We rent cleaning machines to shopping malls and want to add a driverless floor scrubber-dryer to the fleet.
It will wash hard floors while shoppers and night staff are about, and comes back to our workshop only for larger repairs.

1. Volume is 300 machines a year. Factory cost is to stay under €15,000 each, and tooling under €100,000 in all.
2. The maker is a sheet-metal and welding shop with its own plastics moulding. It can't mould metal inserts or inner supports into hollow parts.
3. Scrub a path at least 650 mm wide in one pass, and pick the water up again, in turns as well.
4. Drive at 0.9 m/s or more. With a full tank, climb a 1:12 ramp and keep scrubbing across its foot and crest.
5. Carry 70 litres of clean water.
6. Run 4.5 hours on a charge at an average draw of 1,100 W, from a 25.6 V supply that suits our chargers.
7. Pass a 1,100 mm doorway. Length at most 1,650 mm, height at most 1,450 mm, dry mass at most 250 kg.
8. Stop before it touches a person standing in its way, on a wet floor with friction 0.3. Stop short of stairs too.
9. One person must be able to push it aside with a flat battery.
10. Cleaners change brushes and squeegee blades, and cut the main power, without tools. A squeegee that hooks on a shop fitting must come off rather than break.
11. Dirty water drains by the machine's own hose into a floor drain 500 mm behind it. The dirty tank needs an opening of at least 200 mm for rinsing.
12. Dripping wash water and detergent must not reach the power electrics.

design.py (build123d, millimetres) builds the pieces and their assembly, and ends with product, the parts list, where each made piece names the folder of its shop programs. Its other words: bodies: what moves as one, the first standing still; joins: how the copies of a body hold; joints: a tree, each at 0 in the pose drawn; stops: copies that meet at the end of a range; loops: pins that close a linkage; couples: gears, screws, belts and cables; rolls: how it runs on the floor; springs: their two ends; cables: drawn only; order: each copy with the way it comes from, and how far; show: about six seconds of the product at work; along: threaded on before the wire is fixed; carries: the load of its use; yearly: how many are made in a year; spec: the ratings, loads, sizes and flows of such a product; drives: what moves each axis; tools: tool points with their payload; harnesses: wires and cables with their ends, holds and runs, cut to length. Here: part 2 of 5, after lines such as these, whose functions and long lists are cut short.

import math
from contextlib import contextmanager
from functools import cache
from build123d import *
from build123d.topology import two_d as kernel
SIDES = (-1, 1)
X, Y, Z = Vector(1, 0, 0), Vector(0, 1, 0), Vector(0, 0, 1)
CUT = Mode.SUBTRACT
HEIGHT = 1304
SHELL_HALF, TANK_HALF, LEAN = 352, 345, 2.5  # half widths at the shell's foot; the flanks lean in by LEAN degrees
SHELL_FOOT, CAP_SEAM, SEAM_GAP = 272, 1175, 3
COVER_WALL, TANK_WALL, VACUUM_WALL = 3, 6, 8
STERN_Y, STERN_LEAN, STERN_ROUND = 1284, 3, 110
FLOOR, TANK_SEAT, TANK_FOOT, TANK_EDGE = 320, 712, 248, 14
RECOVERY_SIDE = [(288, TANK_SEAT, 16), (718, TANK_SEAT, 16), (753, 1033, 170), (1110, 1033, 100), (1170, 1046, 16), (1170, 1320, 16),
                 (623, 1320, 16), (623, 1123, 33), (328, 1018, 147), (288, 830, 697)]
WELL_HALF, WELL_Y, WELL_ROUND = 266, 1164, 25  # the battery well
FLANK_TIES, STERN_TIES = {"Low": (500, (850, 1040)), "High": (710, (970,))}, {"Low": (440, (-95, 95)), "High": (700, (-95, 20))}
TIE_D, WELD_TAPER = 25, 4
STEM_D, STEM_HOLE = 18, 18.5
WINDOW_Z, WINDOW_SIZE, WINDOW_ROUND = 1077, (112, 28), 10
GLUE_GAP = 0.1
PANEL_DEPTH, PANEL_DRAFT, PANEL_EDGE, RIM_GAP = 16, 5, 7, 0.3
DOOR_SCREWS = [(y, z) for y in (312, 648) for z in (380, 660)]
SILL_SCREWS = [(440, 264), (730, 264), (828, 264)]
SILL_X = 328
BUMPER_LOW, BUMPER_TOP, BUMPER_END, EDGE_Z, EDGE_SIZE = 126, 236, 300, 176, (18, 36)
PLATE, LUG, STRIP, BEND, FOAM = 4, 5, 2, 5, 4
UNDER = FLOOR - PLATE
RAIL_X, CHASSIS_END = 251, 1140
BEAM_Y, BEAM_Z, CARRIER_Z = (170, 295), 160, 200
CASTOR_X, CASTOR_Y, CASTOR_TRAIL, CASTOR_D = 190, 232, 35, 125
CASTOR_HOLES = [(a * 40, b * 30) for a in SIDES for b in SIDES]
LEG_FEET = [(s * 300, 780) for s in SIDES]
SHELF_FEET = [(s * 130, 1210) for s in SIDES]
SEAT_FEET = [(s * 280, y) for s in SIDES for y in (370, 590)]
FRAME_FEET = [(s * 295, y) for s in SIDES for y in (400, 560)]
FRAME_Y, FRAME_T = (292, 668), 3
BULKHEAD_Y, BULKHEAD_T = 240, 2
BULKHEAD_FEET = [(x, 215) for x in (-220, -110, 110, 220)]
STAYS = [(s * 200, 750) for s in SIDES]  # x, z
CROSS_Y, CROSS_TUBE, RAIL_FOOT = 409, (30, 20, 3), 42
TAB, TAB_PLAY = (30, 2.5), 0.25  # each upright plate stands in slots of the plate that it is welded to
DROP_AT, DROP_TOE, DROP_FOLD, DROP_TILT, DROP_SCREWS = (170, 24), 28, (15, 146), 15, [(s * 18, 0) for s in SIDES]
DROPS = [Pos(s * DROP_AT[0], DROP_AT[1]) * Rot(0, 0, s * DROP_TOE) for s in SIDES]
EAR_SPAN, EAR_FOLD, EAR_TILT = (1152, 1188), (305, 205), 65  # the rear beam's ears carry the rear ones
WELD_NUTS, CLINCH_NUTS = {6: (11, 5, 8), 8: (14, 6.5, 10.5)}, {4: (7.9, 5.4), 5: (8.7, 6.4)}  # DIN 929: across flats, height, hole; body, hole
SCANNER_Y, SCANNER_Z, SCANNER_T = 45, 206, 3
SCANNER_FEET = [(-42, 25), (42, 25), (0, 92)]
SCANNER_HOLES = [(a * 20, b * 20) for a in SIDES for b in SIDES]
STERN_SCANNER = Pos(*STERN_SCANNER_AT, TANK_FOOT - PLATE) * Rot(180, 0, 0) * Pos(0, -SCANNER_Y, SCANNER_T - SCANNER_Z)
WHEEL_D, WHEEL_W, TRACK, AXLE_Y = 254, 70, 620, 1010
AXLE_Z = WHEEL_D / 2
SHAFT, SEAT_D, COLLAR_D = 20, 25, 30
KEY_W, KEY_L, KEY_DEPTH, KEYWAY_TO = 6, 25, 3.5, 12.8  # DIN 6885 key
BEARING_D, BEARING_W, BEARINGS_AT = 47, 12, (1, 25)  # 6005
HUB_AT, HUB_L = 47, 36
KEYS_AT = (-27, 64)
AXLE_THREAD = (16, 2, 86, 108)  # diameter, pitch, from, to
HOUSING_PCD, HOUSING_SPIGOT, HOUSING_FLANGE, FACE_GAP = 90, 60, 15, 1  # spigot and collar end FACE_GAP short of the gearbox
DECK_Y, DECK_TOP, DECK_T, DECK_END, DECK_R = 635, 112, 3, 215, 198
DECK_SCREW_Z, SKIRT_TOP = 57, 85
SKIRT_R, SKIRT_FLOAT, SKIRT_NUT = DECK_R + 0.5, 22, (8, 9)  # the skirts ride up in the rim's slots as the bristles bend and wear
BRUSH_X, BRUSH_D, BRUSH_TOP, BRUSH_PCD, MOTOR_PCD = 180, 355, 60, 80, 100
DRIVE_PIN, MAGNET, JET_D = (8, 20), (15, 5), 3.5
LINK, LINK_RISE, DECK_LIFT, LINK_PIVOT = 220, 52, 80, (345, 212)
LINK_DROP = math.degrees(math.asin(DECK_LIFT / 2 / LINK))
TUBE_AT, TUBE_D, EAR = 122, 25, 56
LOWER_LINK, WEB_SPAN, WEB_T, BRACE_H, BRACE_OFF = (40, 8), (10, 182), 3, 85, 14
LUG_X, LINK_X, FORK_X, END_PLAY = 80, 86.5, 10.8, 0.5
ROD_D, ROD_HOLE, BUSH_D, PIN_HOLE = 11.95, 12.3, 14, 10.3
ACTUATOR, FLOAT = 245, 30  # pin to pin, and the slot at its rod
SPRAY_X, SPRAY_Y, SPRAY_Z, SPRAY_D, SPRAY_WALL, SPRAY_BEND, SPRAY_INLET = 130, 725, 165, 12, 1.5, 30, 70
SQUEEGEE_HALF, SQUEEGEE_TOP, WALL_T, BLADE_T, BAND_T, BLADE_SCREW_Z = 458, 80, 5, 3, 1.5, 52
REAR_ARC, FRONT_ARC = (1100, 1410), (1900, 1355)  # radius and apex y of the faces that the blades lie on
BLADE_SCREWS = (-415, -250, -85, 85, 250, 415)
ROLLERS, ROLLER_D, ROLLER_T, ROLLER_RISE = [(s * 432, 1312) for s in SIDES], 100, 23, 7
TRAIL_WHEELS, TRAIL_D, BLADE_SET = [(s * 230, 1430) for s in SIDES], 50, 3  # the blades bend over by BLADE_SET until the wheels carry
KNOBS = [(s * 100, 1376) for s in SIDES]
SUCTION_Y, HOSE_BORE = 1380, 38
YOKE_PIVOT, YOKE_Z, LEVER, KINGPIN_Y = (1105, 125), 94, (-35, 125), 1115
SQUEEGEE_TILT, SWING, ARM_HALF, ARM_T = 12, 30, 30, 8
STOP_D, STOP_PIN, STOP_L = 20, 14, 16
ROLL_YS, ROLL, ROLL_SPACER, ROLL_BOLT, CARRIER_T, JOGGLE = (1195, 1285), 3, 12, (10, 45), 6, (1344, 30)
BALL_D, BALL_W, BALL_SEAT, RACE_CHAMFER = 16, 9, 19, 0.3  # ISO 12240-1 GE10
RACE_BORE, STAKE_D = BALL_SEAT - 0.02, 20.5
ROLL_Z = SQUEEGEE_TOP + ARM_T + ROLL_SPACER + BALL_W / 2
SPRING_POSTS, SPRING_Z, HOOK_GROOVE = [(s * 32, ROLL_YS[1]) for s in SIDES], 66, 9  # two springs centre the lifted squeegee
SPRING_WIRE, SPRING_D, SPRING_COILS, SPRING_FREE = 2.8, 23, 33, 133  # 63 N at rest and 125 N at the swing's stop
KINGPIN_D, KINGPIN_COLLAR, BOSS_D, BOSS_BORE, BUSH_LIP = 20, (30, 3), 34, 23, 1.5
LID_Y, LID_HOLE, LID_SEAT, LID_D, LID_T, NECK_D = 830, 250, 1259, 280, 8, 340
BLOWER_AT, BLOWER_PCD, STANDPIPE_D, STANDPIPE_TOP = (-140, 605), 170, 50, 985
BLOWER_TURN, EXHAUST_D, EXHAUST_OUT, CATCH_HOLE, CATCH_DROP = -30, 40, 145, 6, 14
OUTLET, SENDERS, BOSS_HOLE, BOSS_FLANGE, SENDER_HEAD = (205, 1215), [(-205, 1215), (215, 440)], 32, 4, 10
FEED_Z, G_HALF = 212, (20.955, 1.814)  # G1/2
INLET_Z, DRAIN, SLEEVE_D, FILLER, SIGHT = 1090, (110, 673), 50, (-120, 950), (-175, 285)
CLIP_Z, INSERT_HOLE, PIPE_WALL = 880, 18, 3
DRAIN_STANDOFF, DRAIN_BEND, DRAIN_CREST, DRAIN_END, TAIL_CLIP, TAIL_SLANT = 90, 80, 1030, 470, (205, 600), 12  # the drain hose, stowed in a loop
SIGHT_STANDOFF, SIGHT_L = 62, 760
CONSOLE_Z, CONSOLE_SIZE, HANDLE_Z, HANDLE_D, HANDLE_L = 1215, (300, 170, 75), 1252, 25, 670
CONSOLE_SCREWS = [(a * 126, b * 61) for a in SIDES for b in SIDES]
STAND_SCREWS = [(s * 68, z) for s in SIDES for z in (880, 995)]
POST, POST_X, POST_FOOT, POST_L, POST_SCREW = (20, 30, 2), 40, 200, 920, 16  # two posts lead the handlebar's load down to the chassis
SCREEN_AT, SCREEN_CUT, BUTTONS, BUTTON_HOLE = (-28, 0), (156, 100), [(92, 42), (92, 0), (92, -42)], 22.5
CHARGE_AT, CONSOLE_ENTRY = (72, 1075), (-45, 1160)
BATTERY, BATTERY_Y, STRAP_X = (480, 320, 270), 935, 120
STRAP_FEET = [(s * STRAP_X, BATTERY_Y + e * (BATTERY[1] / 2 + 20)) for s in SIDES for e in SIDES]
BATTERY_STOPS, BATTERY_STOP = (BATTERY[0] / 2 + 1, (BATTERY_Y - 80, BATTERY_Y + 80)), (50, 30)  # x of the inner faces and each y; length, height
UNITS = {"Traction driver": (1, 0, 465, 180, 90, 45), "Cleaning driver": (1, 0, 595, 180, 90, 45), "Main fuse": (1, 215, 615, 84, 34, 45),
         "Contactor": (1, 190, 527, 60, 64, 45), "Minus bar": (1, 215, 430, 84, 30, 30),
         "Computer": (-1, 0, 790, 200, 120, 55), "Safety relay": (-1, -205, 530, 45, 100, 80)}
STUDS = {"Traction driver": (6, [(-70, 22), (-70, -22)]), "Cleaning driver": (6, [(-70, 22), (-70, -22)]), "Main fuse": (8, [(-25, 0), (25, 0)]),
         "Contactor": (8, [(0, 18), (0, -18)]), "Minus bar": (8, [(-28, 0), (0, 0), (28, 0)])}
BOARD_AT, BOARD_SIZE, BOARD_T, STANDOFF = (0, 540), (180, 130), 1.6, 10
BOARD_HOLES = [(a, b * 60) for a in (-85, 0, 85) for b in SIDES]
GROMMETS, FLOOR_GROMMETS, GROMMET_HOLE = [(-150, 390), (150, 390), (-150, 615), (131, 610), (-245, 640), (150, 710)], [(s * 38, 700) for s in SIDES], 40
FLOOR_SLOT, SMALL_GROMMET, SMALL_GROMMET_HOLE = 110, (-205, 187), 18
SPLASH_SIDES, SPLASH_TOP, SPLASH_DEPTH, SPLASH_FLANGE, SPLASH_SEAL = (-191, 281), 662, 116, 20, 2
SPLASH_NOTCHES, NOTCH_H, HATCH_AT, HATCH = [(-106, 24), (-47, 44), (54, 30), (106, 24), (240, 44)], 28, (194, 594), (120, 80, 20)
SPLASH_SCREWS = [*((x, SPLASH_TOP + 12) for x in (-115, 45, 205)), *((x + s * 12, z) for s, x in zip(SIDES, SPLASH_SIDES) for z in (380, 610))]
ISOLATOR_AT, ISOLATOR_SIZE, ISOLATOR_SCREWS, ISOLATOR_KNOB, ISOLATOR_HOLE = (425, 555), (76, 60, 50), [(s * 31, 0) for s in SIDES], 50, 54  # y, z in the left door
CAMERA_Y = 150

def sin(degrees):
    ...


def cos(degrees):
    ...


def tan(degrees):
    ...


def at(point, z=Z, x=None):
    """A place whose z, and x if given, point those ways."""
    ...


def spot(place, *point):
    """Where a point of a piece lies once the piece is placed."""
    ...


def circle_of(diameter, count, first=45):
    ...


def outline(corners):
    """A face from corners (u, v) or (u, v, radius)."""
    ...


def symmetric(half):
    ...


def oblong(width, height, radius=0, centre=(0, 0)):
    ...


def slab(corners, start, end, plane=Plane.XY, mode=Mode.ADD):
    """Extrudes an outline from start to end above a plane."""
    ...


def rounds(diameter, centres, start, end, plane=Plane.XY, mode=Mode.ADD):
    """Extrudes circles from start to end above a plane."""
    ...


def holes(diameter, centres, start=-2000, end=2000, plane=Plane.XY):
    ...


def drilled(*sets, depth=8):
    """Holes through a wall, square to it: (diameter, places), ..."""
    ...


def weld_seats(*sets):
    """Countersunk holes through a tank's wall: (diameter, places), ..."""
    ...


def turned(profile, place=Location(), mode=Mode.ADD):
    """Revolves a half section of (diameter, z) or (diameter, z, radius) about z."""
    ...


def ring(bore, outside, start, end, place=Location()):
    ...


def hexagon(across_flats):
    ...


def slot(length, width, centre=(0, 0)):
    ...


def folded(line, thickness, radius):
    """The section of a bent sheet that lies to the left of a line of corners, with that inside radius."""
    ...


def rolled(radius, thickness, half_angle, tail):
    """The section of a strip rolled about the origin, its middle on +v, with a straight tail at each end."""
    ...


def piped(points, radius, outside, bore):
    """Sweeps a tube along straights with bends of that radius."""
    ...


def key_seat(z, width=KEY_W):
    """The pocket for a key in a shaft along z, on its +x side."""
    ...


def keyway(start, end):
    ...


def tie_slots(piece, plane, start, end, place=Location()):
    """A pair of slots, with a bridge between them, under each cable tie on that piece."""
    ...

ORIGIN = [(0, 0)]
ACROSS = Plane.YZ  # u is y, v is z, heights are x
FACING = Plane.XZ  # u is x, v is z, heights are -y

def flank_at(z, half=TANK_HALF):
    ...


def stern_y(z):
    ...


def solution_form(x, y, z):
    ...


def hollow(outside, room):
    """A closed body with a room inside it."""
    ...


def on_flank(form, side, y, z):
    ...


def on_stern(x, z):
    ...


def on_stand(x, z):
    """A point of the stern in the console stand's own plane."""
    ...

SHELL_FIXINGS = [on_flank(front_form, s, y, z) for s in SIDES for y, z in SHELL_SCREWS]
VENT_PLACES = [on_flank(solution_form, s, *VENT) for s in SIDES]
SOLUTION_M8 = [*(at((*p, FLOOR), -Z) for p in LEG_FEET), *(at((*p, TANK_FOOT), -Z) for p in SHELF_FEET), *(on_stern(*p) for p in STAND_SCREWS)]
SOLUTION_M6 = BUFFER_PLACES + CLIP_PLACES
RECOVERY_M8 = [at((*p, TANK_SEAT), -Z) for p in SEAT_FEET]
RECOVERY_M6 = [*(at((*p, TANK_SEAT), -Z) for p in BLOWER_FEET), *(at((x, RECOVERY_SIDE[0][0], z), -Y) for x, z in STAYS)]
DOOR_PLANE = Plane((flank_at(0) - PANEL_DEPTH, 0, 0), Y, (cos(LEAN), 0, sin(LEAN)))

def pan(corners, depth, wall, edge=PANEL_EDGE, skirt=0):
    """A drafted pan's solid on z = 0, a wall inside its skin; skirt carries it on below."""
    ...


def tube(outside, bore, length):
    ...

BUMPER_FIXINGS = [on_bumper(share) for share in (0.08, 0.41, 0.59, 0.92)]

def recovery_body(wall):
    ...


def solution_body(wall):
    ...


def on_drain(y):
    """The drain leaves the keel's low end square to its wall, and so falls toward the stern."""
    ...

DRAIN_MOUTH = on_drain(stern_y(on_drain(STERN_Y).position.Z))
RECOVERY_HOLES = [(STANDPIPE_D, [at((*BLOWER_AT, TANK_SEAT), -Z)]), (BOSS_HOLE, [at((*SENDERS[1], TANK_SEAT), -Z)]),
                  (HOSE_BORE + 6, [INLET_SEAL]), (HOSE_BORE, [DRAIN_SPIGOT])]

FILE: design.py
# where each kind of tie meets the outer skin, and how far it is from there to the battery well
TANK_TIES = {f"{level} flank tie": ([on_flank(solution_form, s, y, z) for s in SIDES for y in row], (flank_at(z) - WELL_HALF) / cos(LEAN)) for level, (z, row) in FLANK_TIES.items()}
TANK_TIES |= {f"{level} stern tie": ([on_stern(x, z) for x in row], (stern_y(z) - WELL_Y) / cos(STERN_LEAN)) for level, (z, row) in STERN_TIES.items()}
TIE_MOUTHS = {name: [p * Pos(0, 0, -span) * Rot(180, 0, 0) for p in places] for name, (places, span) in TANK_TIES.items()}
TIE_PLACES = [place for places in TIE_MOUTHS.values() for place in places]
SOLUTION_HOLES = [(10, VENT_PLACES), (BOSS_HOLE, [at((*p, TANK_FOOT), -Z) for p in (OUTLET, SENDERS[0])]),
                  (SLEEVE_D, [on_stern(*FILLER), DRAIN_MOUTH, on_drain(WELL_Y) * Rot(180, 0, 0)]), (20, [on_stern(*SIGHT)])]
RECOVERY_SEATS, SOLUTION_SEATS = [(INSERT_HOLE, RECOVERY_M8 + RECOVERY_M6)], [(INSERT_HOLE, SOLUTION_M8 + SOLUTION_M6), (TIE_D, TIE_PLACES)]


def make_recovery_tank():
    with BuildPart() as tank:
        add(hollow(recovery_body(0), recovery_body(VACUUM_WALL)))
        holes(LID_HOLE, [(0, LID_Y)], CAP_SEAM, HEIGHT)
        drilled(*RECOVERY_HOLES, depth=12)
        weld_seats(*RECOVERY_SEATS)
    return tank.part


def make_solution_tank():
    with BuildPart() as tank:
        add(hollow(solution_body(0), solution_body(TANK_WALL)))
        drilled(*SOLUTION_HOLES, depth=12)
        weld_seats(*SOLUTION_SEATS)
    return tank.part


HINGE_AT = (0, LID_D / 2 + 6, 15.5)  # from the middle of the lid's seat
HINGE_HOLES = [[(s * 20, LID_D / 2 + v) for s in SIDES] for v in (19, -14)]
GASKET_FOAM, GASKET_T, LID_GASKET, NECK_FLANGE = 5, 3.5, (248, 232), 10  # gaskets free and squeezed


def make_lid_neck():
    spigot = LID_HOLE - 0.2
    with BuildPart() as neck:
        turned([(230, 0), (NECK_D, 0), (NECK_D, -NECK_FLANGE), (spigot, -NECK_FLANGE), (spigot, -27), (spigot - 2, -28), (230, -28)])
        holes(3.3, HINGE_HOLES[0])
    return neck.part


def make_lid_gasket():
    """The vacuum draws the lid onto it; the hinge's screws lie outside."""
    return tube(*LID_GASKET, GASKET_FOAM)


def make_lid():
    with BuildPart() as lid:
        rounds(LID_D, ORIGIN, 0, LID_T)
        slab(oblong(80, 80, 15, (0, -LID_D / 2 - 5)), 0, LID_T)
        holes(4, HINGE_HOLES[1])
    return lid.part


TRAY_SIZE, TRAY_T, TRAY_Y, TRAY_PEGS, PEG_D = (150, 130, 24), 1, 1015, [(s * 45, -40) for s in SIDES], 20
BAFFLE, HOOD, PEG_L = 75, 18, 20


def make_debris_tray():
    """The inlet's jet passes over the low rear wall and strikes the hooded front wall, which turns it down; the water leaves by the holes."""
    width, length, height = TRAY_SIZE
    with BuildPart() as tray:
        slab(folded([(-width / 2, BAFFLE), (-width / 2, 0), (width / 2, 0), (width / 2, BAFFLE)], TRAY_T, 1.5), 4 - length / 2, length / 2 - 4, FACING)
        slab(folded([(HOOD - length / 2, BAFFLE + HOOD), (-length / 2, BAFFLE), (-length / 2, 0), (length / 2, 0), (length / 2, height)], TRAY_T, 1.5),
             4 - width / 2, width / 2 - 4, ACROSS)
        for plane, top in ((FACING, height), (ACROSS, BAFFLE // 2)):
            holes(5, [(10 * k, z) for k in range(-5, 6) for z in range(9, top, 8)], plane=plane)
        holes(PEG_D + 2, TRAY_PEGS, 0, TRAY_T)
    return tray.part


def make_tray_peg():
    with BuildPart() as peg:
        rounds(PEG_D, ORIGIN, 0, PEG_L)
    return peg.part


def make_standpipe():
    length = STANDPIPE_TOP - TANK_SEAT
    with BuildPart() as pipe:
        ring(STANDPIPE_D - 2 * PIPE_WALL, STANDPIPE_D, 0, length)
        holes(CATCH_HOLE, [(0, length - CATCH_DROP)], plane=FACING)
    return pipe.part


def make_drain_sleeve():
    return tube(SLEEVE_D, SLEEVE_D - 4, 114)


def make_drain_spigot():
    """The drain hose's clamp lies behind its bead."""
    bore = HOSE_BORE - 2 * PIPE_WALL
    with BuildPart() as spigot:
        turned([(bore, -VACUUM_WALL), (HOSE_BORE - 1, -VACUUM_WALL), (HOSE_BORE, 0.5 - VACUUM_WALL), (HOSE_BORE, 30), (HOSE_BORE + 1.6, 31), (HOSE_BORE + 1.6, 33),
                (HOSE_BORE - 1, 40), (bore, 40)])
    return spigot.part


def tank_tie(name):
    """Spun in from the battery well: its foot fuses to the outer skin, and its head into the countersink in the well's wall."""
    foot, head = TANK_WALL - TANK_TIES[name][1], TIE_D + 2 * (WELD_TAPER + 2)
    with BuildPart() as tie:
        turned([(0, foot), (TIE_D - 1, foot), (TIE_D, foot + 0.5), (TIE_D, -WELD_TAPER), (head, 2), (head, 4), (0, 4)])
    return tie.part


def make_low_flank_tie():
    return tank_tie("Low flank tie")


def make_high_flank_tie():
    return tank_tie("High flank tie")


def make_low_stern_tie():
    return tank_tie("Low stern tie")


def make_high_stern_tie():
    return tank_tie("High stern tie")


def make_sight_stub():
    return tube(20, 14, 36)


def make_blower_gasket():
    with BuildPart() as gasket:
        ring(STANDPIPE_D - 4, BLOWER_PCD + 28, -GASKET_FOAM, 0)
        holes(12.5, circle_of(BLOWER_PCD, 3, 90))
    return gasket.part


CLIP_WIDTH, CLIP_WALL, CLIP_WINDOW, CLIP_DRAFT = 30, 3.5, 24, 1  # the hose clips on the stern


def clip_screw_way(length):
    """The screw's hole in a clip's foot, and the way through its ring for washer and key."""
    with BuildPart() as way:
        turned([(0, 0), (6.6, 0), (6.8, CLIP_WALL), (0, CLIP_WALL)])
        extrude(Pos(0, 0, CLIP_WALL) * outline(oblong(19, 19)), amount=length, taper=-CLIP_DRAFT * 2 / 3)
    return way.part


def hose_clip(hose, standoff):
    """An open ring on two legs, drafted from its middle."""
    leg, half, centre = CLIP_WINDOW / 2, CLIP_WIDTH / 2, at((0, 0, standoff), Y)
    outside, draft = hose + 2 * CLIP_WALL, CLIP_WIDTH * tan(CLIP_DRAFT)
    with BuildPart() as clip:
        with BuildSketch(FACING):
            add(outline(symmetric([(leg + CLIP_WALL, 0, 1 + CLIP_WALL), (leg + CLIP_WALL, standoff)])))
            add(outline(symmetric([(leg, CLIP_WALL, 1), (leg, standoff)])), mode=CUT)
        extrude(amount=half, taper=CLIP_DRAFT)
        turned([(0, 0), (outside, 0), (outside - draft, -half), (0, -half)], centre)
        turned([(0, 0), (hose, 0), (hose + draft, -half), (0, -half)], centre, CUT)
        slab(symmetric([((hose - 3) / 2, 0), ((hose - 3 + draft) / 2, -half)]), standoff, standoff + hose, mode=CUT)
        mirror(about=FACING)
        add(clip_screw_way(2 * standoff), mode=CUT)
    return clip.part


def make_drain_clip():
    return hose_clip(HOSE_BORE + 6, DRAIN_STANDOFF)


def make_sight_clip():
    return hose_clip(26, SIGHT_STANDOFF)


def make_console_stand():
    width, height, _ = CONSOLE_SIZE
    with BuildPart() as stand:
        slab(symmetric([(85, -355, 15), (85, -172, 40), (width / 2, -height / 2 - 15, 24), (width / 2, height / 2, 24)]), 0, LUG)
        holes(9, [on_stand(*p) for p in STAND_SCREWS])
        holes(HOSE_BORE + 6, [on_stand(0, INLET_Z)])
        holes(BUTTON_HOLE, [on_stand(*CHARGE_AT)])
        holes(GROMMET_HOLE, [on_stand(*CONSOLE_ENTRY)])
        holes(5, CONSOLE_SCREWS)
        tie_slots("Console stand-1", Plane.XY, 0, LUG, on_stern(0, CONSOLE_Z))
    return stand.part


def make_stand_post():
    width, depth, wall = POST
    with BuildPart() as upright:
        slab(oblong(width, depth, 2 * wall), 0, POST_L)
        slab(oblong(width - 2 * wall, depth - 2 * wall, wall), 0, POST_L, mode=CUT)
        holes(6.6, [(0, POST_SCREW)], plane=FACING)
    return upright.part


POST_FEET = [on_stern(s * POST_X, POST_FOOT) * Pos(0, POST_SCREW, LUG) for s in SIDES]  # where each post is screwed to the rear beam


def make_handlebar():
    return tube(HANDLE_D, HANDLE_D - 4, HANDLE_L)


# ---------------------------------------------------------------- chassis
def along_link(length, rise=0):
    """y, z of a point on a lower link, or so far above it."""
    return LINK_PIVOT[0] + length * cos(LINK_DROP), LINK_PIVOT[1] - length * sin(LINK_DROP) + rise


CHASSIS_PIVOTS = [along_link(0), along_link(0, LINK_RISE)]
DECK_PIVOTS = [along_link(LINK), along_link(LINK, LINK_RISE)]
EAR_PIN, GALLOWS_PIN = along_link(TUBE_AT, EAR), along_link(TUBE_AT, EAR + ACTUATOR)
LEVER_PIN = (YOKE_PIVOT[0] + LEVER[0], YOKE_PIVOT[1] + LEVER[1])
HANGER_PIN = (LEVER_PIN[0] - ACTUATOR, LEVER_PIN[1])
# x of the inner face, y of the tabs
FLOOR_TABS = {"rail": (RAIL_X, (250, 810)), "link lug": (LUG_X, (LINK_PIVOT[0],)), "yoke lug": (LINK_X, (1098,)), "hanger": (FORK_X, (HANGER_PIN[0],)),
              "gallows": (FORK_X, (385,)), "battery stop": BATTERY_STOPS}
DECK_TABS = (LUG_X, (560, 655))


def tab_slots(x, tabs, start, end, origin=0):
    slab(Sketch([outline(oblong(LUG + TAB_PLAY, TAB[0] + TAB_PLAY, 0, (s * (x + LUG / 2), y - origin))) for s in SIDES for y in tabs]), start, end, mode=CUT)


def make_floor_plate():
    edge, rear = SILL_X - 12, RAIL_X + LUG + 3
    with BuildPart() as floor:
        slab(symmetric([(250, 160, 20), (edge, 200, 20), (edge, 858, 6), (rear, 858, 6), (rear, CHASSIS_END, 10)]), UNDER, FLOOR)
        slab(folded([(SILL_X, 246), (SILL_X, FLOOR), (edge, FLOOR)], PLATE, BEND), -845, -375, FACING)
        slab([(72, 440, 8), (104, 440, 8), (104, 560, 10), (RAIL_X - 3, 560, 40), (RAIL_X - 3, 715, 40), (72, 715, 10)], UNDER, FLOOR, mode=CUT)
        slab(oblong(170, 240, 25, (135, 930)), UNDER, FLOOR, mode=CUT)
        split(bisect_by=ACROSS)
        mirror(about=ACROSS)
        slab(oblong(54, 100, 8, (0, 475)), UNDER, FLOOR, mode=CUT)
        holes(9, LEG_FEET)
        holes(WELD_NUTS[6][2], FRAME_FEET + BULKHEAD_FEET + STRAP_FEET)
        holes(EXHAUST_D + 12, [(BLOWER_AT[0] + EXHAUST_OUT * sin(BLOWER_TURN), BLOWER_AT[1] - EXHAUST_OUT * cos(BLOWER_TURN))])
        for x, y in FLOOR_GROMMETS:
            slab(Pos(x, y) * Rot(0, 0, 90) * slot(FLOOR_SLOT, GROMMET_HOLE), UNDER, FLOOR, mode=CUT)
        holes(SMALL_GROMMET_HOLE, [SMALL_GROMMET])
        holes(CLINCH_NUTS[5][1], SILL_SCREWS, plane=ACROSS)
        tie_slots("Floor plate-1", Plane.XY, UNDER, FLOOR)
        for x, tabs in FLOOR_TABS.values():
            tab_slots(x, tabs, UNDER, FLOOR)
    return floor.part


def lug(corners, *bores, ties=None, slotted=None, tabs=(0, ()), seat=UNDER):
    """A flat lug, drawn as seen from the side: (diameter, centres), ..."""
    with BuildPart() as plate:
        slab(corners, 0, LUG, ACROSS)
        for y in tabs[1]:
            slab(oblong(TAB[0], 2 * TAB[1], 0, (y, seat)), 0, LUG, ACROSS)
        for diameter, centres in bores:
            holes(diameter, centres, plane=ACROSS)
        tie_slots(ties, ACROSS, 0, LUG)
        if slotted:  # the lowered tool follows bumps and ramps in this slot
            slab(slotted * slot(PIN_HOLE + FLOAT, PIN_HOLE, (FLOAT / 2, 0)), 0, LUG, ACROSS, CUT)
    return plate.part


def make_rail():
    return lug([(BEAM_Y[0], UNDER), (BEAM_Y[0], BEAM_Z, 5), (300, BEAM_Z, 10), (325, 250, 20), (860, 250, 40), (950, RAIL_FOOT, 40), (1055, RAIL_FOOT, 40),
                (CHASSIS_END, 236, 10), (CHASSIS_END, UNDER)],
               (HOUSING_SPIGOT + 0.2, [(AXLE_Y, AXLE_Z)]), (9, [(AXLE_Y + u, AXLE_Z + v) for u, v in circle_of(HOUSING_PCD, 4)]),
               (18, CHASSIS_PIVOTS[1:]), ties="Rail-1", tabs=FLOOR_TABS["rail"])


def make_cross_tube():
    """One carries the deck actuator's gallows from rail to rail; the other ties the rails together under the axles."""
    width, height, wall = CROSS_TUBE
    with BuildPart() as beam:
        slab(oblong(width, height, 2 * wall), -RAIL_X, RAIL_X, ACROSS)
        slab(oblong(width - 2 * wall, height - 2 * wall, wall), -RAIL_X, RAIL_X, ACROSS, CUT)
    return beam.part


def make_castor_beam():
    with BuildPart() as beam:
        slab(folded([(BEAM_Y[0], UNDER), (BEAM_Y[0], BEAM_Z), (BEAM_Y[1], BEAM_Z), (BEAM_Y[1], BEAM_Z + 35)], PLATE, BEND), -RAIL_X, RAIL_X, ACROSS)
        holes(9, [(s * CASTOR_X + u, CASTOR_Y + v) for s in SIDES for u, v in CASTOR_HOLES])
    return beam.part


STERN_EYES = [at((s * EAR_FOLD[0], sum(EAR_SPAN) / 2, EAR_FOLD[1]), (s * cos(EAR_TILT), 0, -sin(EAR_TILT)), -Z) * Pos(28, 0) for s in SIDES]


def make_rear_beam():
    """Carries the solution tank's stern, the stand's posts on its turned-down tail, a scanner under its shelf and a drop sensor in each ear."""
    shelf, (front, rear), tip = TANK_FOOT - PLATE, EAR_SPAN, spot(STERN_EYES[1], 18, 0)
    tail = [(stern_y(z) + (LUG - PLATE) / cos(STERN_LEAN), z) for z in (shelf, POST_FOOT)]
    with BuildPart() as beam:
        slab(folded([(tip.X, tip.Z), EAR_FOLD, (EAR_FOLD[0], TANK_FOOT), (RAIL_X, TANK_FOOT)], PLATE, BEND), -rear, -front, FACING)
        mirror(about=ACROSS)
        slab(folded([(CHASSIS_END - PLATE, UNDER), (CHASSIS_END - PLATE, shelf), *tail], PLATE, BEND), -RAIL_X, RAIL_X, ACROSS)
        slab(symmetric([(TANK_HALF, 1100), (TANK_HALF, rear), (175, rear, 10), (150, 1258, 15), (70, 1258, 10), (70, 1400)]), 0, FLOOR, mode=Mode.INTERSECT)
        holes(9, SHELF_FEET)
        drilled((WELD_NUTS[6][2], POST_FEET), (STEM_HOLE, STERN_EYES), (4, [STERN_SCANNER * Pos(*p, CARRIER_Z) for p in SCANNER_FEET]),
                (10, [STERN_SCANNER * Pos(u, SCANNER_Y + v, CARRIER_Z) for u, v in SCANNER_HOLES]))
        tie_slots("Rear beam-1", Plane.XY, shelf, TANK_FOOT)
    return beam.part


def make_bumper_carrier():
    notch = RAIL_X + LUG
    with BuildPart() as carrier:
        slab(symmetric([(notch, BEAM_Y[0]), (notch, 275), (328, 275, 6), (322, 2, 165)]), CARRIER_Z - PLATE, CARRIER_Z)
        for place in BUMPER_FIXINGS:
            out, foot = Plane(place).z_dir, spot(place, -EDGE_Z, 0, -COVER_WALL - GLUE_GAP)
            slab(folded([(0, EDGE_Z - 14), (0, CARRIER_Z), (-30, CARRIER_Z)], PLATE, BEND), -15, 15, Plane(foot, out, out.cross(Z)))
        for s in SIDES:
            slab([(s * 75, 40, 12), (s * 205, 40, 30), (s * 275, 135, 12), (s * 75, 135, 12)], 0, CARRIER_Z, mode=CUT)
        drilled((CLINCH_NUTS[5][1], BUMPER_FIXINGS))
        holes(4, SCANNER_FEET + [tuple(spot(side, *p))[:2] for side in DROPS for p in DROP_SCREWS])
        holes(10, [(u, SCANNER_Y + v) for u, v in SCANNER_HOLES])
        tie_slots("Bumper carrier-1", Plane.XY, 0, CARRIER_Z)
    return carrier.part


DROP_EYE = at((0, *DROP_FOLD), (0, -cos(DROP_TILT), -sin(DROP_TILT))) * Pos(0, -24, STRIP)


def make_drop_bracket():
    y, top = DROP_FOLD[0], CARRIER_Z - PLATE
    tip = spot(DROP_EYE, 0, -18, -STRIP)
    with BuildPart() as bracket:
        slab(folded([(tip.Y, tip.Z), DROP_FOLD, (y, top), (y - 24, top)], STRIP, STRIP), -30, 30, ACROSS)
        holes(4.5, DROP_SCREWS)
        drilled((STEM_HOLE, [DROP_EYE]))
    return bracket.part


def make_link_lug():
    y, z = LINK_PIVOT
    return lug([(y - 45, UNDER), (y - 17, z - 17, 15), (y + 17, z - 17, 15), (y + 45, UNDER)], (ROD_HOLE, CHASSIS_PIVOTS), tabs=FLOOR_TABS["link lug"])


def make_yoke_lug():
    y, z = YOKE_PIVOT
    return lug([(y - 45, UNDER), (y - 17, z - 17, 15), (y + 17, z - 17, 15), (CHASSIS_END - PLATE, 240), (CHASSIS_END - PLATE, UNDER)], (ROD_HOLE, [YOKE_PIVOT]),
               tabs=FLOOR_TABS["yoke lug"])


def make_gallows():
    y, z = GALLOWS_PIN
    return lug([(364, FLOOR), (420, FLOOR), (420, z - 15, 8), (y + 15, z - 15, 12), (y + 15, z + 15, 12), (385, z + 30, 20)], (PIN_HOLE, [GALLOWS_PIN]),
               ties="Gallows-1", tabs=FLOOR_TABS["gallows"], seat=FLOOR)


def make_battery_stop():
    length, height = BATTERY_STOP
    return lug(symmetric([(length / 2, FLOOR), (length / 2 - 5, FLOOR + height, 8)]), tabs=(0, (0,)), seat=FLOOR)


def make_actuator_hanger():
    y, z = HANGER_PIN
    return lug([(y - 35, UNDER), (y - 14, z - 15, 12), (y + 15, z - 15, 12), (y + 15, z + 28, 8), (y + 50, z + 36, 8), (y + 50, UNDER)], (PIN_HOLE, [HANGER_PIN]),
               ties="Actuator hanger-1", tabs=FLOOR_TABS["hanger"])


FRAME_MID = sum(FRAME_Y) / 2


def make_side_frame():
    """Carries the recovery tank and a door; it serves both sides, turned about its middle."""
    low, high = (flank_at(z) - PANEL_DEPTH for z in (FLOOR, TANK_SEAT))
    with BuildPart() as frame:
        slab(folded([(low - 48, FLOOR), (low, FLOOR), (high, TANK_SEAT), (high - 48, TANK_SEAT)], FRAME_T, FRAME_T), -FRAME_Y[1], -FRAME_Y[0], FACING)
        for height, z in ((170, 445), (90, 625)):
            slab(oblong(290, height, 25, (FRAME_MID, z)), -5, 5, DOOR_PLANE, CUT)
        tie_slots("Side frame-2", DOOR_PLANE, -5, 5)
        holes(CLINCH_NUTS[5][1], DOOR_SCREWS, -5, 5, DOOR_PLANE)
        for diameter, centres in ((BUTTON_HOLE, ORIGIN), (5.5, ISOLATOR_SCREWS)):
            holes(diameter, centres, -5, 5, Plane(DOOR_PLANE * Pos(ISOLATOR_AT)))
        holes(6.6, FRAME_FEET[2:], FLOOR, FLOOR + FRAME_T)
        holes(9, SEAT_FEET[2:], TANK_SEAT - FRAME_T, TANK_SEAT)
    return frame.part


def on_bulkhead(face, x, z):
    return at((x, BULKHEAD_Y + BULKHEAD_T * (face > 0), z), Y * face, X * -face)


def unit_holes(name):
    width, height = UNITS[name][3:5]
    return [(s * (width / 2 + 7), v) for s in SIDES for v in ((0,) if height < 80 else (10 - height / 2, height / 2 - 10))]


def unit_feet(name):
    return [on_bulkhead(*UNITS[name][:3]) * Pos(u, v, 3) for u, v in unit_holes(name)]


def post(name, k):
    """The face under a terminal stud's lug."""
    return on_bulkhead(*UNITS[name][:3]) * Pos(*STUDS[name][1][k], UNITS[name][5] + 8)


def make_fuse_link():
    pitch = (post("Main fuse", 1).position - post("Contactor", 0).position).length
    with BuildPart() as link:
        slab(oblong(24, pitch + 26, 4, (0, -pitch / 2)), 0, LUG_ROOM)
        holes(8.5, [(0, 0), (0, -pitch)])
    return link.part


SHELL_PAD, LUG_ROOM = 2, 2
CAMERA_SCREWS = [(s * 25, WINDOW_Z - 45) for s in SIDES]


def make_bulkhead():
    back = BULKHEAD_Y + BULKHEAD_T
    with BuildPart() as wall:
        slab(symmetric([(325, FLOOR + 8, 4), (300, 825, 10), (80, 900, 40), (55, WINDOW_Z - 20, 10)]), -back, -BULKHEAD_Y, FACING)
        slab(folded([(200, FLOOR), (back, FLOOR), (back, FLOOR + 20)], BULKHEAD_T, BULKHEAD_T), -280, 280, ACROSS)
        for place in SHELL_FIXINGS:
            out, seat = Plane(place).z_dir, spot(place, 0, 0, -COVER_WALL - SHELL_PAD)
            outward = Vector(out.X, 0, out.Z).normalized()
            section, slope = Plane(seat, outward, outward.cross(Y)), -out.Y / out.dot(outward)
            root = BULKHEAD_Y - seat.Y
            slab(folded([(-45, root), (root * slope, root), (11 * slope, 11)], BULKHEAD_T, BULKHEAD_T), -14, 14, section)
        drilled((CLINCH_NUTS[5][1], SHELL_FIXINGS))
        holes(CLINCH_NUTS[4][1], [(p.position.X, p.position.Z) for name in UNITS for p in unit_feet(name)] + CAMERA_SCREWS + SPLASH_SCREWS, plane=FACING)
        holes(4.2, [(BOARD_AT[0] + u, BOARD_AT[1] + v) for u, v in BOARD_HOLES], plane=FACING)
        holes(6.6, STAYS, plane=FACING)
        holes(6.6, BULKHEAD_FEET)
        holes(GROMMET_HOLE, GROMMETS, plane=FACING)
        tie_slots("Bulkhead-1", FACING, -back, -BULKHEAD_Y)
    return wall.part


def splash_outline(grow, foot, radius=0):
    """The splash cover's outline as seen from the stern, so much larger, down to that height."""
    right, left = SPLASH_SIDES
    return oblong(left - right + 2 * grow, SPLASH_TOP + grow - foot, radius, (-(left + right) / 2, (SPLASH_TOP + grow + foot) / 2))


def splash_body(wall, flange):
    """The whole pan as it is formed, on a flange of that width; its foot is cut off afterwards."""
    foot = FLOOR - 35
    with BuildPart() as body:
        slab(splash_outline(flange, foot - flange), -5, COVER_WALL - wall)
        add(pan(splash_outline(0, foot, 30), SPLASH_DEPTH, wall, 12, skirt=1))
        fillet(body.edges(Select.NEW), 3 + wall)
    return body.part


def splash_openings():
    return [outline(oblong(*HATCH, (-HATCH_AT[0], HATCH_AT[1]))), *(outline(oblong(width, 2 * NOTCH_H, 10, (-x, FLOOR))) for x, width in SPLASH_NOTCHES)]


def make_splash_cover():
    with BuildPart() as guard:
        add(splash_body(0, SPLASH_FLANGE))
        add(splash_body(COVER_WALL, SPLASH_FLANGE), mode=CUT)
        split(bisect_by=FACING.offset(-FLOOR - RIM_GAP), keep=Keep.BOTTOM)
        slab(Sketch(splash_openings()), SPLASH_DEPTH - 5, SPLASH_DEPTH, mode=CUT)
        holes(5, [(-x, z) for x, z in SPLASH_SCREWS])
    return guard.part


def make_cover_seal():
    """Squeezed from 3 to 2 under the splash cover's flange."""
    with BuildPart() as seal:
        slab(splash_outline(SPLASH_FLANGE, FLOOR + 8), 0, SPLASH_SEAL + 1)
        slab(splash_outline(SPLASH_FLANGE - 15, FLOOR), 0, SPLASH_SEAL + 1, mode=CUT)
        holes(5, [(-x, z) for x, z in SPLASH_SCREWS])
    return seal.part


def make_fuse_hatch():
    width, height, radius = HATCH
    with BuildPart() as hatch:
        for grow, start, end, mode in ((3, 0, 2, Mode.ADD), (0, -COVER_WALL, 0, Mode.ADD), (2, -COVER_WALL - 2, -COVER_WALL, Mode.ADD), (-3, -COVER_WALL - 2, 0, CUT)):
            slab(oblong(width + 2 * grow, height + 2 * grow, radius + grow), start, end, mode=mode)
    return hatch.part


def make_tank_stay():
    return tube(16, 8, RECOVERY_SIDE[0][0] - BULKHEAD_Y - BULKHEAD_T)


CAMERA_SEAT = WINDOW_Z - 12.5

def make_camera_bracket():
    with BuildPart() as bracket:
        slab(folded([(BULKHEAD_Y, WINDOW_Z - 58), (BULKHEAD_Y, CAMERA_SEAT), (CAMERA_Y + 34, CAMERA_SEAT)], STRIP, STRIP), -40, 40, ACROSS)
        holes(4.5, CAMERA_SCREWS, plane=FACING)
        holes(4.5, [(s * 22.5, CAMERA_Y + 44) for s in SIDES])
    return bracket.part


def make_scanner_plate():
    with BuildPart() as plate:
        slab(symmetric([(52, 12, 8), (52, 60, 15), (12, 102, 10)]), SCANNER_Z - SCANNER_T, SCANNER_Z)
        holes(4.5, SCANNER_FEET + [(u, SCANNER_Y + v) for u, v in SCANNER_HOLES])
    return plate.part


def make_battery_strap():
    half, top = BATTERY[1] / 2 + 0.5, BATTERY[2] + 3
    with BuildPart() as strap:
        slab(folded([(-half - 32, 0), (-half, 0), (-half, top), (half, top), (half, 0), (half + 32, 0)], STRIP, STRIP), -20, 20, ACROSS)
        holes(6.6, [(0, y - BATTERY_Y) for _, y in STRAP_FEET[:2]])
    return strap.part


def make_battery_pad():
    """Squeezed from 4 to 3 under its strap."""
    with BuildPart() as pad:
        slab(oblong(40, BATTERY[1] - 30, 3), 0, FOAM)
    return pad.part


def make_control_board():
    with BuildPart() as board:
        slab(oblong(*BOARD_SIZE), 0, BOARD_T)
        holes(3.2, BOARD_HOLES)
    return board.part


# ---------------------------------------------------------------- wheel units
def make_bearing_housing():
    first, second = BEARINGS_AT
    with BuildPart() as housing:
        turned([(BEARING_D + 1, FACE_GAP), (HOUSING_SPIGOT - 1, FACE_GAP), (HOUSING_SPIGOT, FACE_GAP + 0.5), (HOUSING_SPIGOT, LUG), (108, LUG), (108, HOUSING_FLANGE),
                (64, HOUSING_FLANGE), (64, 44), (62, 45), (BEARING_D + 1, 45), (BEARING_D, 44.5), (BEARING_D, second), (42, second), (42, first + BEARING_W),
                (BEARING_D, first + BEARING_W), (BEARING_D, FACE_GAP + 0.5)])
        holes(9, circle_of(HOUSING_PCD, 4))
    return housing.part


def make_axle():
    fit, (thread, _, start, end) = SHAFT - 0.03, AXLE_THREAD
    with BuildPart() as axle:
        turned([(0, -45), (fit - 2, -45), (fit, -44), (fit, FACE_GAP - 6), (COLLAR_D, FACE_GAP - 6),
                (COLLAR_D, BEARINGS_AT[0]), (SEAT_D, BEARINGS_AT[0]), (SEAT_D, HUB_AT - 2), (SEAT_D - 2, HUB_AT - 1),
                (fit, HUB_AT - 1), (fit, start - 6), (fit - 2, start - 5), (13, start - 5), (13, start), (thread, start), (thread, end - 1.5), (thread - 3, end), (0, end)])
        for z in KEYS_AT:
            key_seat(z)
    return axle.part


def make_bearing_spacer():
    return tube(31, SEAT_D + 0.1, BEARINGS_AT[1] - BEARINGS_AT[0] - BEARING_W)


def make_seal_sleeve():
    length = HUB_AT - BEARINGS_AT[1] - BEARING_W
    with BuildPart() as sleeve:
        turned([(SEAT_D + 0.1, 0), (31, 0), (32, 0.5), (32, length - 1), (31, length), (SEAT_D + 0.1, length)])
    return sleeve.part


# ---------------------------------------------------------------- deck and lift
def make_deck_plate():
    with BuildPart() as plate:
        slab(slot(2 * (DECK_END + DECK_R + 2), 2 * (DECK_R + 2)), DECK_TOP - DECK_T, DECK_TOP)
        holes(HOUSING_SPIGOT + 0.2, [(s * BRUSH_X, 0) for s in SIDES])
        holes(9, [(s * BRUSH_X + u, v) for s in SIDES for u, v in circle_of(MOTOR_PCD, 4)])
        holes(SPRAY_D + 0.2, [(s * SPRAY_X, SPRAY_Y - DECK_Y) for s in SIDES])
        tab_slots(*DECK_TABS, DECK_TOP - DECK_T, DECK_TOP, DECK_Y)
    return plate.part


def skirt_screws(radius):
    return [*(at((radius * sin(a), radius * cos(a), DECK_SCREW_Z), (sin(a), cos(a), 0), Z) for a in (-70, 0, 70)),
            *(at((s * radius, 30 - DECK_END, DECK_SCREW_Z), X * s, Z) for s in SIDES)]


def deck_strip(radius, thickness, low, high, hole):
    """A strip round one half of the deck."""
    with BuildPart() as strip:
        slab(rolled(radius, thickness, 90, DECK_END - 0.5), low, high)
        drilled((hole, skirt_screws(radius)))
    return strip.part


def make_deck_rim():
    nut = SKIRT_NUT[0]
    with BuildPart() as rim:
        slab(rolled(DECK_R - WALL_T, WALL_T, 90, DECK_END - 0.5), 45, DECK_TOP - DECK_T)
        for place in skirt_screws(DECK_R):
            slab(slot(SKIRT_FLOAT + nut, nut + 0.6, (SKIRT_FLOAT / 2, 0)), -8, 8, Plane(place), CUT)
    return rim.part


def make_deck_skirt():
    return deck_strip(SKIRT_R, BLADE_T, 2, SKIRT_TOP, SKIRT_NUT[0])


def make_skirt_band():
    return deck_strip(SKIRT_R + BLADE_T, BAND_T, DECK_SCREW_Z - 9, DECK_SCREW_Z + 9, 5.5)


def make_deck_lug():
    y, z = DECK_PIVOTS[1]
    return lug([(y - 30, DECK_TOP), (y + 130, DECK_TOP), (y + 15, z + 17, 15), (y - 17, z + 17, 15)], (ROD_HOLE, DECK_PIVOTS), tabs=DECK_TABS, seat=DECK_TOP)


def link_bar(height, thickness):
    with BuildPart() as link:
        slab(slot(LINK + height, height, (LINK / 2, 0)), 0, thickness, ACROSS)
        holes(BUSH_D, [(0, 0), (LINK, 0)], plane=ACROSS)
    return link.part


def make_lift_link():
    return link_bar(30, LUG)


def make_lower_link():
    return link_bar(*LOWER_LINK)


def make_link_web():
    """Lies under both lower links; the ears dip into its window."""
    (start, end), (height, thickness) = WEB_SPAN, LOWER_LINK
    with BuildPart() as web:
        slab(symmetric([(LINK_X + thickness / 2, start, 3), (LINK_X + thickness / 2, end, 3)]), -height / 2 - WEB_T, -height / 2)
        slab(oblong(80, 100, 20, (0, TUBE_AT - 22)), -height, 0, mode=CUT)
    return web.part


def lug_brace():
    """Stands across between two lugs."""
    with BuildPart() as brace:
        slab(oblong(2 * LUG_X, BRACE_H, 6, (0, BRACE_H / 2)), 0, WEB_T, FACING)
        slab(slot(90, 40, (0, BRACE_H / 2)), 0, WEB_T, FACING, CUT)
    return brace.part


def make_link_brace():
    return lug_brace()


def make_deck_brace():
    return lug_brace()


def make_torque_tube():
    return tube(TUBE_D, TUBE_D - 6, 2 * LINK_X)


def make_lift_ear():
    return lug([(-23, -21, 18), (23, -21, 18), (13, EAR + 14, 12), (-13, EAR + 14, 12)], (TUBE_D + 0.2, ORIGIN), slotted=Pos(0, EAR) * Rot(0, 0, -90))


ROD_CLIPS = {"Pivot rod": LINK_X + LUG + END_PLAY, "Lower rod": LINK_X + LOWER_LINK[1] + END_PLAY}
PIN_GRIP = 2 * (FORK_X + LUG) + END_PLAY
BOSS_LOW, BOSS_TOP = 50, YOKE_Z - KINGPIN_COLLAR[1] - BUSH_LIP - END_PLAY


def clip_end(diameter, groove, z):
    """The end of a pin from the groove for its DIN 6799 clip onward."""
    return [(diameter, z), (groove, z), (groove, z + 1.15), (diameter, z + 1.15), (diameter, z + 3.6), (diameter - 2, z + 4.6), (0, z + 4.6)]


def clipped_rod(name):
    end = clip_end(ROD_D, 9, ROD_CLIPS[name])
    with BuildPart() as rod:
        turned([(d, -z) for d, z in end[::-1]] + end)
    return rod.part


def make_pivot_rod():
    return clipped_rod("Pivot rod")


def make_lower_rod():
    return clipped_rod("Lower rod")


def make_clevis_pin():
    with BuildPart() as pin:
        turned([(0, -4), (14, -4), (15, -3.5), (15, 0), (9.95, 0), *clip_end(9.95, 8, PIN_GRIP)])
    return pin.part


KINGPIN_L = YOKE_Z - BOSS_LOW + BUSH_LIP + 0.05
KINGPIN_CLIP = KINGPIN_L + 2.5


def make_kingpin():
    fit, (collar, height) = KINGPIN_D - 0.05, KINGPIN_COLLAR
    with BuildPart() as pin:
        turned([(0, 1 - LUG), (KINGPIN_D - 2, 1 - LUG), (KINGPIN_D, 2 - LUG), (KINGPIN_D, 0), (collar, 0), (collar, height), (fit, height),
                (fit, KINGPIN_L - 1.5), (fit - 2, KINGPIN_L - 0.5), (ROD_D, KINGPIN_L - 0.5), *clip_end(ROD_D, 9, KINGPIN_CLIP)])
    return pin.part


ROLLER_CLIP = ROLLER_RISE + ROLLER_T + END_PLAY


def make_roller_post():
    with BuildPart() as pin:
        turned([(0, 1 - LUG), (7, 1 - LUG), (8, 1.5 - LUG), (8, 0), (18, 0), (18, ROLLER_RISE), (ROD_D, ROLLER_RISE), *clip_end(ROD_D, 9, ROLLER_CLIP)])
    return pin.part


SPRAY_PATH = [(-SPRAY_X, 0, DECK_TOP - 12), (-SPRAY_X, 0, SPRAY_Z), (SPRAY_X, 0, SPRAY_Z), (SPRAY_X, 0, DECK_TOP - 12)]


def make_spray_pipe():
    with BuildPart() as pipe:
        piped(SPRAY_PATH, SPRAY_BEND, SPRAY_D, SPRAY_D - 2 * SPRAY_WALL)
        holes(8, [(SPRAY_INLET, SPRAY_Z)], -SPRAY_D, 0, FACING)
    return pipe.part


def make_spray_nipple():
    with BuildPart() as nipple:
        turned([(6, -2), (7.9, -2), (7.9, 0), (12, 0), (12, 20), (13.4, 20), (13.4, 21), (11, 30), (6, 30)])
    return nipple.part


def make_spray_jet():
    """Keeps the pipe full, so that both brushes get the same water: 1.2 to 2.8 litres a minute in all."""
    spigot = SPRAY_D - 2 * SPRAY_WALL - 0.2
    with BuildPart() as jet:
        turned([(JET_D, -8), (SPRAY_D, -8), (SPRAY_D, 0), (spigot, 0), (spigot, 3.5), (spigot - 1, 4), (JET_D, 4)])
    return jet.part


HUB_FLOOR, HUB_FLANGE = 69, 10


def make_brush_hub():
    top = DECK_TOP - DECK_T
    with BuildPart() as hub:
        turned([(32, BRUSH_TOP - 8), (58, BRUSH_TOP - 8), (60, BRUSH_TOP - 7), (60, BRUSH_TOP), (99, BRUSH_TOP), (99, BRUSH_TOP + HUB_FLANGE), (44, BRUSH_TOP + HUB_FLANGE), (44, top - 3),
                (38, top), (SHAFT + 1, top), (SHAFT, top - 0.5), (SHAFT, HUB_FLOOR), (32, HUB_FLOOR)])
        keyway(HUB_FLOOR, top)
        holes(DRIVE_PIN[0], circle_of(BRUSH_PCD, 3, 0))
        holes(MAGNET[0] + GLUE_GAP, circle_of(BRUSH_PCD, 3, 60), 0, BRUSH_TOP + MAGNET[1])
    return hub.part


# ---------------------------------------------------------------- squeegee
STOPS = [(s * (45 * sin(SWING) + (ARM_HALF + STOP_D / 2) * cos(SWING)), KINGPIN_Y + 45 * cos(SWING) - (ARM_HALF + STOP_D / 2) * sin(SWING)) for s in SIDES]


def make_yoke():
    half, (y, z) = LUG_X + LUG, YOKE_PIVOT
    with BuildPart() as yoke:
        slab(folded([(-half, z + 20), (-half, YOKE_Z), (half, YOKE_Z), (half, z + 20)], LUG, BEND + 1), -y - 48, 22 - y, FACING)
        holes(BUSH_D, [YOKE_PIVOT], plane=ACROSS)
        holes(KINGPIN_D + 0.2, [(0, KINGPIN_Y)])
        holes(STOP_PIN + 0.2, STOPS)
    return yoke.part


def make_yoke_lever():
    y, z = LEVER_PIN
    return lug([(YOKE_PIVOT[0] - 18, YOKE_Z + LUG), (YOKE_PIVOT[0] + 40, YOKE_Z + LUG), (y + 13 + FLOAT, z + 14, 12), (y - 17, z + 14, 12)], (16, [YOKE_PIVOT]),
               slotted=Pos(LEVER_PIN))


def hook_pin(start, groove):
    """A pin with a groove for a spring's hook."""
    with BuildPart() as pin:
        turned([(0, start), (STOP_PIN, start), (STOP_PIN, groove - 2), (HOOK_GROOVE, groove - 2), (HOOK_GROOVE, groove + 2), (STOP_PIN, groove + 2),
                (STOP_PIN, groove + 9), (STOP_PIN - 2, groove + 10), (0, groove + 10)])
    return pin.part


def make_stop_pin():
    return hook_pin(1 - LUG, YOKE_Z - SPRING_Z)


def make_spring_post():
    """Its upper end stands out of the arm and stops the carrier's roll."""
    top = ROLL_Z - CARRIER_T / 2 / cos(ROLL) - (SPRING_POSTS[1][0] + STOP_PIN / 2) * tan(ROLL)
    return hook_pin(SQUEEGEE_TOP - top, SQUEEGEE_TOP - SPRING_Z)


HOOK_REACH = (HOOK_GROOVE + SPRING_WIRE) / 2  # each hook bears on the far side of its groove
SPRING_L = math.dist(STOPS[0], SPRING_POSTS[0]) + 2 * HOOK_REACH
SPRINGS = [at((*a, SPRING_Z), Vector(b) - Vector(a)) * Pos(0, 0, -HOOK_REACH) for a, b in zip(STOPS, SPRING_POSTS)]


def make_centring_spring():
    return tube(SPRING_D, SPRING_D - 2 * SPRING_WIRE, SPRING_L)


def make_swing_boss():
    with BuildPart() as boss:
        turned([(BOSS_BORE, BOSS_LOW), (BOSS_D - 1, BOSS_LOW), (BOSS_D, BOSS_LOW + 0.5), (BOSS_D, BOSS_TOP - 0.5), (BOSS_D - 1, BOSS_TOP), (BOSS_BORE, BOSS_TOP)])
    return boss.part


def make_swing_arm():
    x, y = SPRING_POSTS[1]
    with BuildPart() as arm:
        slab(symmetric([(ARM_HALF, KINGPIN_Y - ARM_HALF, ARM_HALF - 2), (ARM_HALF, y - 50, 60), (x + 16, y - 18, 20), (x + 16, y + 16, 14)]), SQUEEGEE_TOP, SQUEEGEE_TOP + ARM_T)
        holes(BOSS_D + 0.2, [(0, KINGPIN_Y)])
        holes(STOP_PIN + 0.2, SPRING_POSTS)
        holes(ROLL_BOLT[0], [(0, y) for y in ROLL_YS])
    return arm.part


def carrier_blank():
    (front, rear), (foot, slope), tongue = ROLL_YS, JOGGLE, ROLL_Z - CARRIER_T / 2
    half, tail = (v + 22 for v in KNOBS[1])
    side = [(front - 20, tongue), (foot - (tongue - SQUEEGEE_TOP) / tan(slope), tongue), (foot, SQUEEGEE_TOP), (tail, SQUEEGEE_TOP)]
    with BuildPart() as carrier:
        slab(folded(side, CARRIER_T, CARRIER_T), -half, half, ACROSS)
        slab(symmetric([(18, front - 20, 15), (48, rear - 12, 20), (half, rear, 10), (half, tail, 15), (75, tail, 10), (45, foot + 8, 20)]), 0, FLOOR, mode=Mode.INTERSECT)
        holes(RACE_BORE, [(0, y) for y in ROLL_YS])
        for x, y in KNOBS:  # open to the rear: a squeegee that hooks on something pulls off
            slab(Pos(x, y) * Rot(0, 0, 90) * slot(49, 9, (20, 0)), 0, FLOOR, mode=CUT)
    return carrier.part


def make_squeegee_carrier():
    """As staked: the metal out of the punch's groove lies on the race's chamfer."""
    lip = RACE_CHAMFER
    with BuildPart() as carrier:
        add(carrier_blank())
        for mouth in [at((0, y, ROLL_Z + s * CARRIER_T / 2), Z * s) for y in ROLL_YS for s in SIDES]:
            turned([(BALL_SEAT - 2 * lip, 0), (BALL_SEAT, -lip), (BALL_SEAT, 0)], mouth)
            turned([(STAKE_D - lip, 0), (STAKE_D, -lip), (STAKE_D + lip, 0)], mouth, CUT)
    return carrier.part


def arc_centre(arc):
    return Pos(0, arc[1] - arc[0])


def make_squeegee_plate():
    with BuildPart() as plate:
        with BuildSketch(Plane.XY.offset(SQUEEGEE_TOP - LUG)):
            with Locations(arc_centre(REAR_ARC)):
                Circle(REAR_ARC[0] + 6)
            with Locations(arc_centre(FRONT_ARC)):
                Circle(FRONT_ARC[0] - 6, mode=CUT)
            with Locations((0, SUCTION_Y)):
                Rectangle(2 * SQUEEGEE_HALF + 4, 300, mode=Mode.INTERSECT)
            with Locations([(x, y - 25) for x, y in TRAIL_WHEELS]):
                SlotCenterToCenter(50, 44, rotation=90)
        extrude(amount=LUG)
        holes(HOSE_BORE + 0.2, [(0, SUCTION_Y)])
        holes(WELD_NUTS[8][2], KNOBS)
        holes(8.2, ROLLERS)
        holes(9, TRAIL_WHEELS)
    return plate.part


def blade_screws(arc, outward, lift=0):
    turns = [math.degrees(math.asin(x / arc[0])) for x in BLADE_SCREWS]
    return [Rot(0, 0, -a) * at((0, arc[0] + outward * lift, BLADE_SCREW_Z), Y * outward) for a in turns]


def squeegee_strip(arc, start, thickness, low, high, hole, notches=0):
    """A strip along one of the squeegee's arcs, about that arc's centre."""
    half_angle = math.degrees(math.asin((SQUEEGEE_HALF - 12) / arc[0]))
    with BuildPart() as strip:
        slab(rolled(arc[0] + start, thickness, half_angle, 12), low, high)
        drilled((hole, blade_screws(arc, 1)))
        if notches:
            with PolarLocations(arc[0], notches, 90 - 0.8 * half_angle, 1.6 * half_angle, endpoint=True):
                Box(20, 8, 20, mode=CUT)
    return strip.part


def make_rear_wall():
    return squeegee_strip(REAR_ARC, -WALL_T, WALL_T, 28, SQUEEGEE_TOP - LUG, 5)


def make_front_wall():
    return squeegee_strip(FRONT_ARC, 0, WALL_T, 28, SQUEEGEE_TOP - LUG, 5)


def make_rear_blade():
    return squeegee_strip(REAR_ARC, 0, BLADE_T, 0, 70, 5.5)


def make_front_blade():
    return squeegee_strip(FRONT_ARC, -BLADE_T, BLADE_T, 0, 70, 5.5, notches=8)


def make_rear_band():
    return squeegee_strip(REAR_ARC, BLADE_T, BAND_T, 36, 66, 5.5)


def make_front_band():
    return squeegee_strip(FRONT_ARC, -BLADE_T - BAND_T, BAND_T, 36, 66, 5.5)


def make_suction_stub():
    with BuildPart() as stub:
        turned([(34, 0), (HOSE_BORE, 0), (HOSE_BORE, 48), (HOSE_BORE - 2, 50), (34, 50)])
    return stub.part


def make_wall_roller():
    with BuildPart() as roller:
        turned([(12.2, 0), (ROLLER_D - 8, 0), (ROLLER_D, 4), (ROLLER_D, ROLLER_T - 4), (ROLLER_D - 8, ROLLER_T), (12.2, ROLLER_T)])
    return roller.part


# ---------------------------------------------------------------- standard parts
PITCH = {3: 0.5, 4: 0.7, 5: 0.8, 6: 1, 8: 1.25, 10: 1.5, 16: 2, 18: 1, 22: 1, G_HALF[0]: G_HALF[1]}
# head diameter, head height, key
HEADS = {"ISO4762": {4: (7, 4, 3), 5: (8.5, 5, 4), 6: (10, 6, 5), 8: (13, 8, 6)},
         "ISO7380": {3: (5.7, 1.65, 2), 4: (7.6, 2.2, 2.5), 5: (9.5, 2.75, 3), 6: (10.5, 3.3, 4), 8: (14, 4.4, 5)}, "TAPPING": {4.2: (8, 3.4, 2.5)}}
# across flats, height of the hexagon, whole height
NUTS = {("ISO7040", 8): (13, 6.8, 9.2), ("ISO7040", 16): (24, 14.8, 19.6), ("ISO7040", 6): (10, 5.2, 7), ("ISO4032", 8): (13, 6.8, 6.8),
        ("ISO7040", 10): (16, 8.4, 11.4), ("ISO4032", 10): (16, 8.4, 8.4), ("panel", 18): (24, 4, 4), ("panel", 22): (27, 5, 5)}


def make_screw(standard, d, length):
    head, height, key = HEADS[standard][d]
    crown = [(head, height - 0.5), (head - 1, height)] if standard == "ISO4762" else [(head, 0.2 * height), (0.85 * head, 0.55 * height), (0.45 * head, height)]
    with BuildPart() as screw:
        turned([(0, -length), (d - 1, -length), (d, 0.5 - length), (d, 0), (head, 0), *crown, (0, height)])
        slab(hexagon(key), 0.45 * height, height, mode=CUT)
    return screw.part


def make_roll_bolt():
    d, length = ROLL_BOLT
    with BuildPart() as bolt:
        turned([(0, -length), (d - 2, -length), (d, 1 - length), (d, 0), (0, 0)])
        slab(hexagon(16), 0, 6.4)
    return bolt.part


def make_nut(standard, d):
    flats, height, whole = NUTS[standard, d]
    with BuildPart() as nut:
        slab(hexagon(flats), 0, height)
        rounds(0.9 * flats, ORIGIN, 0, whole)
        holes(d, ORIGIN)
    return nut.part


def revolved(*profile):
    with BuildPart() as piece:
        turned(profile)
    return piece.part


def dowel(diameter, length):
    return revolved((0, 0), (diameter - 0.6, 0), (diameter, 0.3), (diameter, length - 0.3), (diameter - 0.6, length), (0, length))


def bearing_ring(race, seat):
    edge = seat - math.copysign(1.2, seat - race)
    return revolved((race, 0), (edge, 0), (seat, 0.6), (seat, BEARING_W - 0.6), (edge, BEARING_W), (race, BEARING_W))


def make_roll_ball():
    with BuildPart() as ball:
        ring(ROLL_BOLT[0], BALL_SEAT, -BALL_W / 2, BALL_W / 2)
        Sphere(BALL_D / 2, mode=Mode.INTERSECT)
    return ball.part


def make_roll_race():
    half = [(ROLL_BOLT[0], CARRIER_T / 2), (BALL_SEAT - 2 * RACE_CHAMFER, CARRIER_T / 2), (BALL_SEAT, CARRIER_T / 2 - RACE_CHAMFER)]
    with BuildPart() as race:
        turned(half + [(d, -z) for d, z in half[::-1]])
        Sphere(BALL_D / 2 + 0.03, mode=CUT)
    return race.part


def make_lip_seal():
    return revolved((32, 0), (BEARING_D + 0.2, 0), (BEARING_D + 0.2, 7), (36, 7), (32, 2))


def make_clip(groove, outside, thickness):
    with BuildPart() as clip:
        ring(groove, outside, 0, thickness)
        slab([(0, -0.4 * groove), (outside, -0.55 * groove), (outside, 0.55 * groove), (0, 0.4 * groove)], 0, thickness, mode=CUT)
    return clip.part


def make_key():
    with BuildPart() as key:
        slab(slot(KEY_L, KEY_W), SHAFT / 2 - KEY_DEPTH, SHAFT / 2 + 2.5, Plane((0, 0, 0), Z, X))
    return key.part
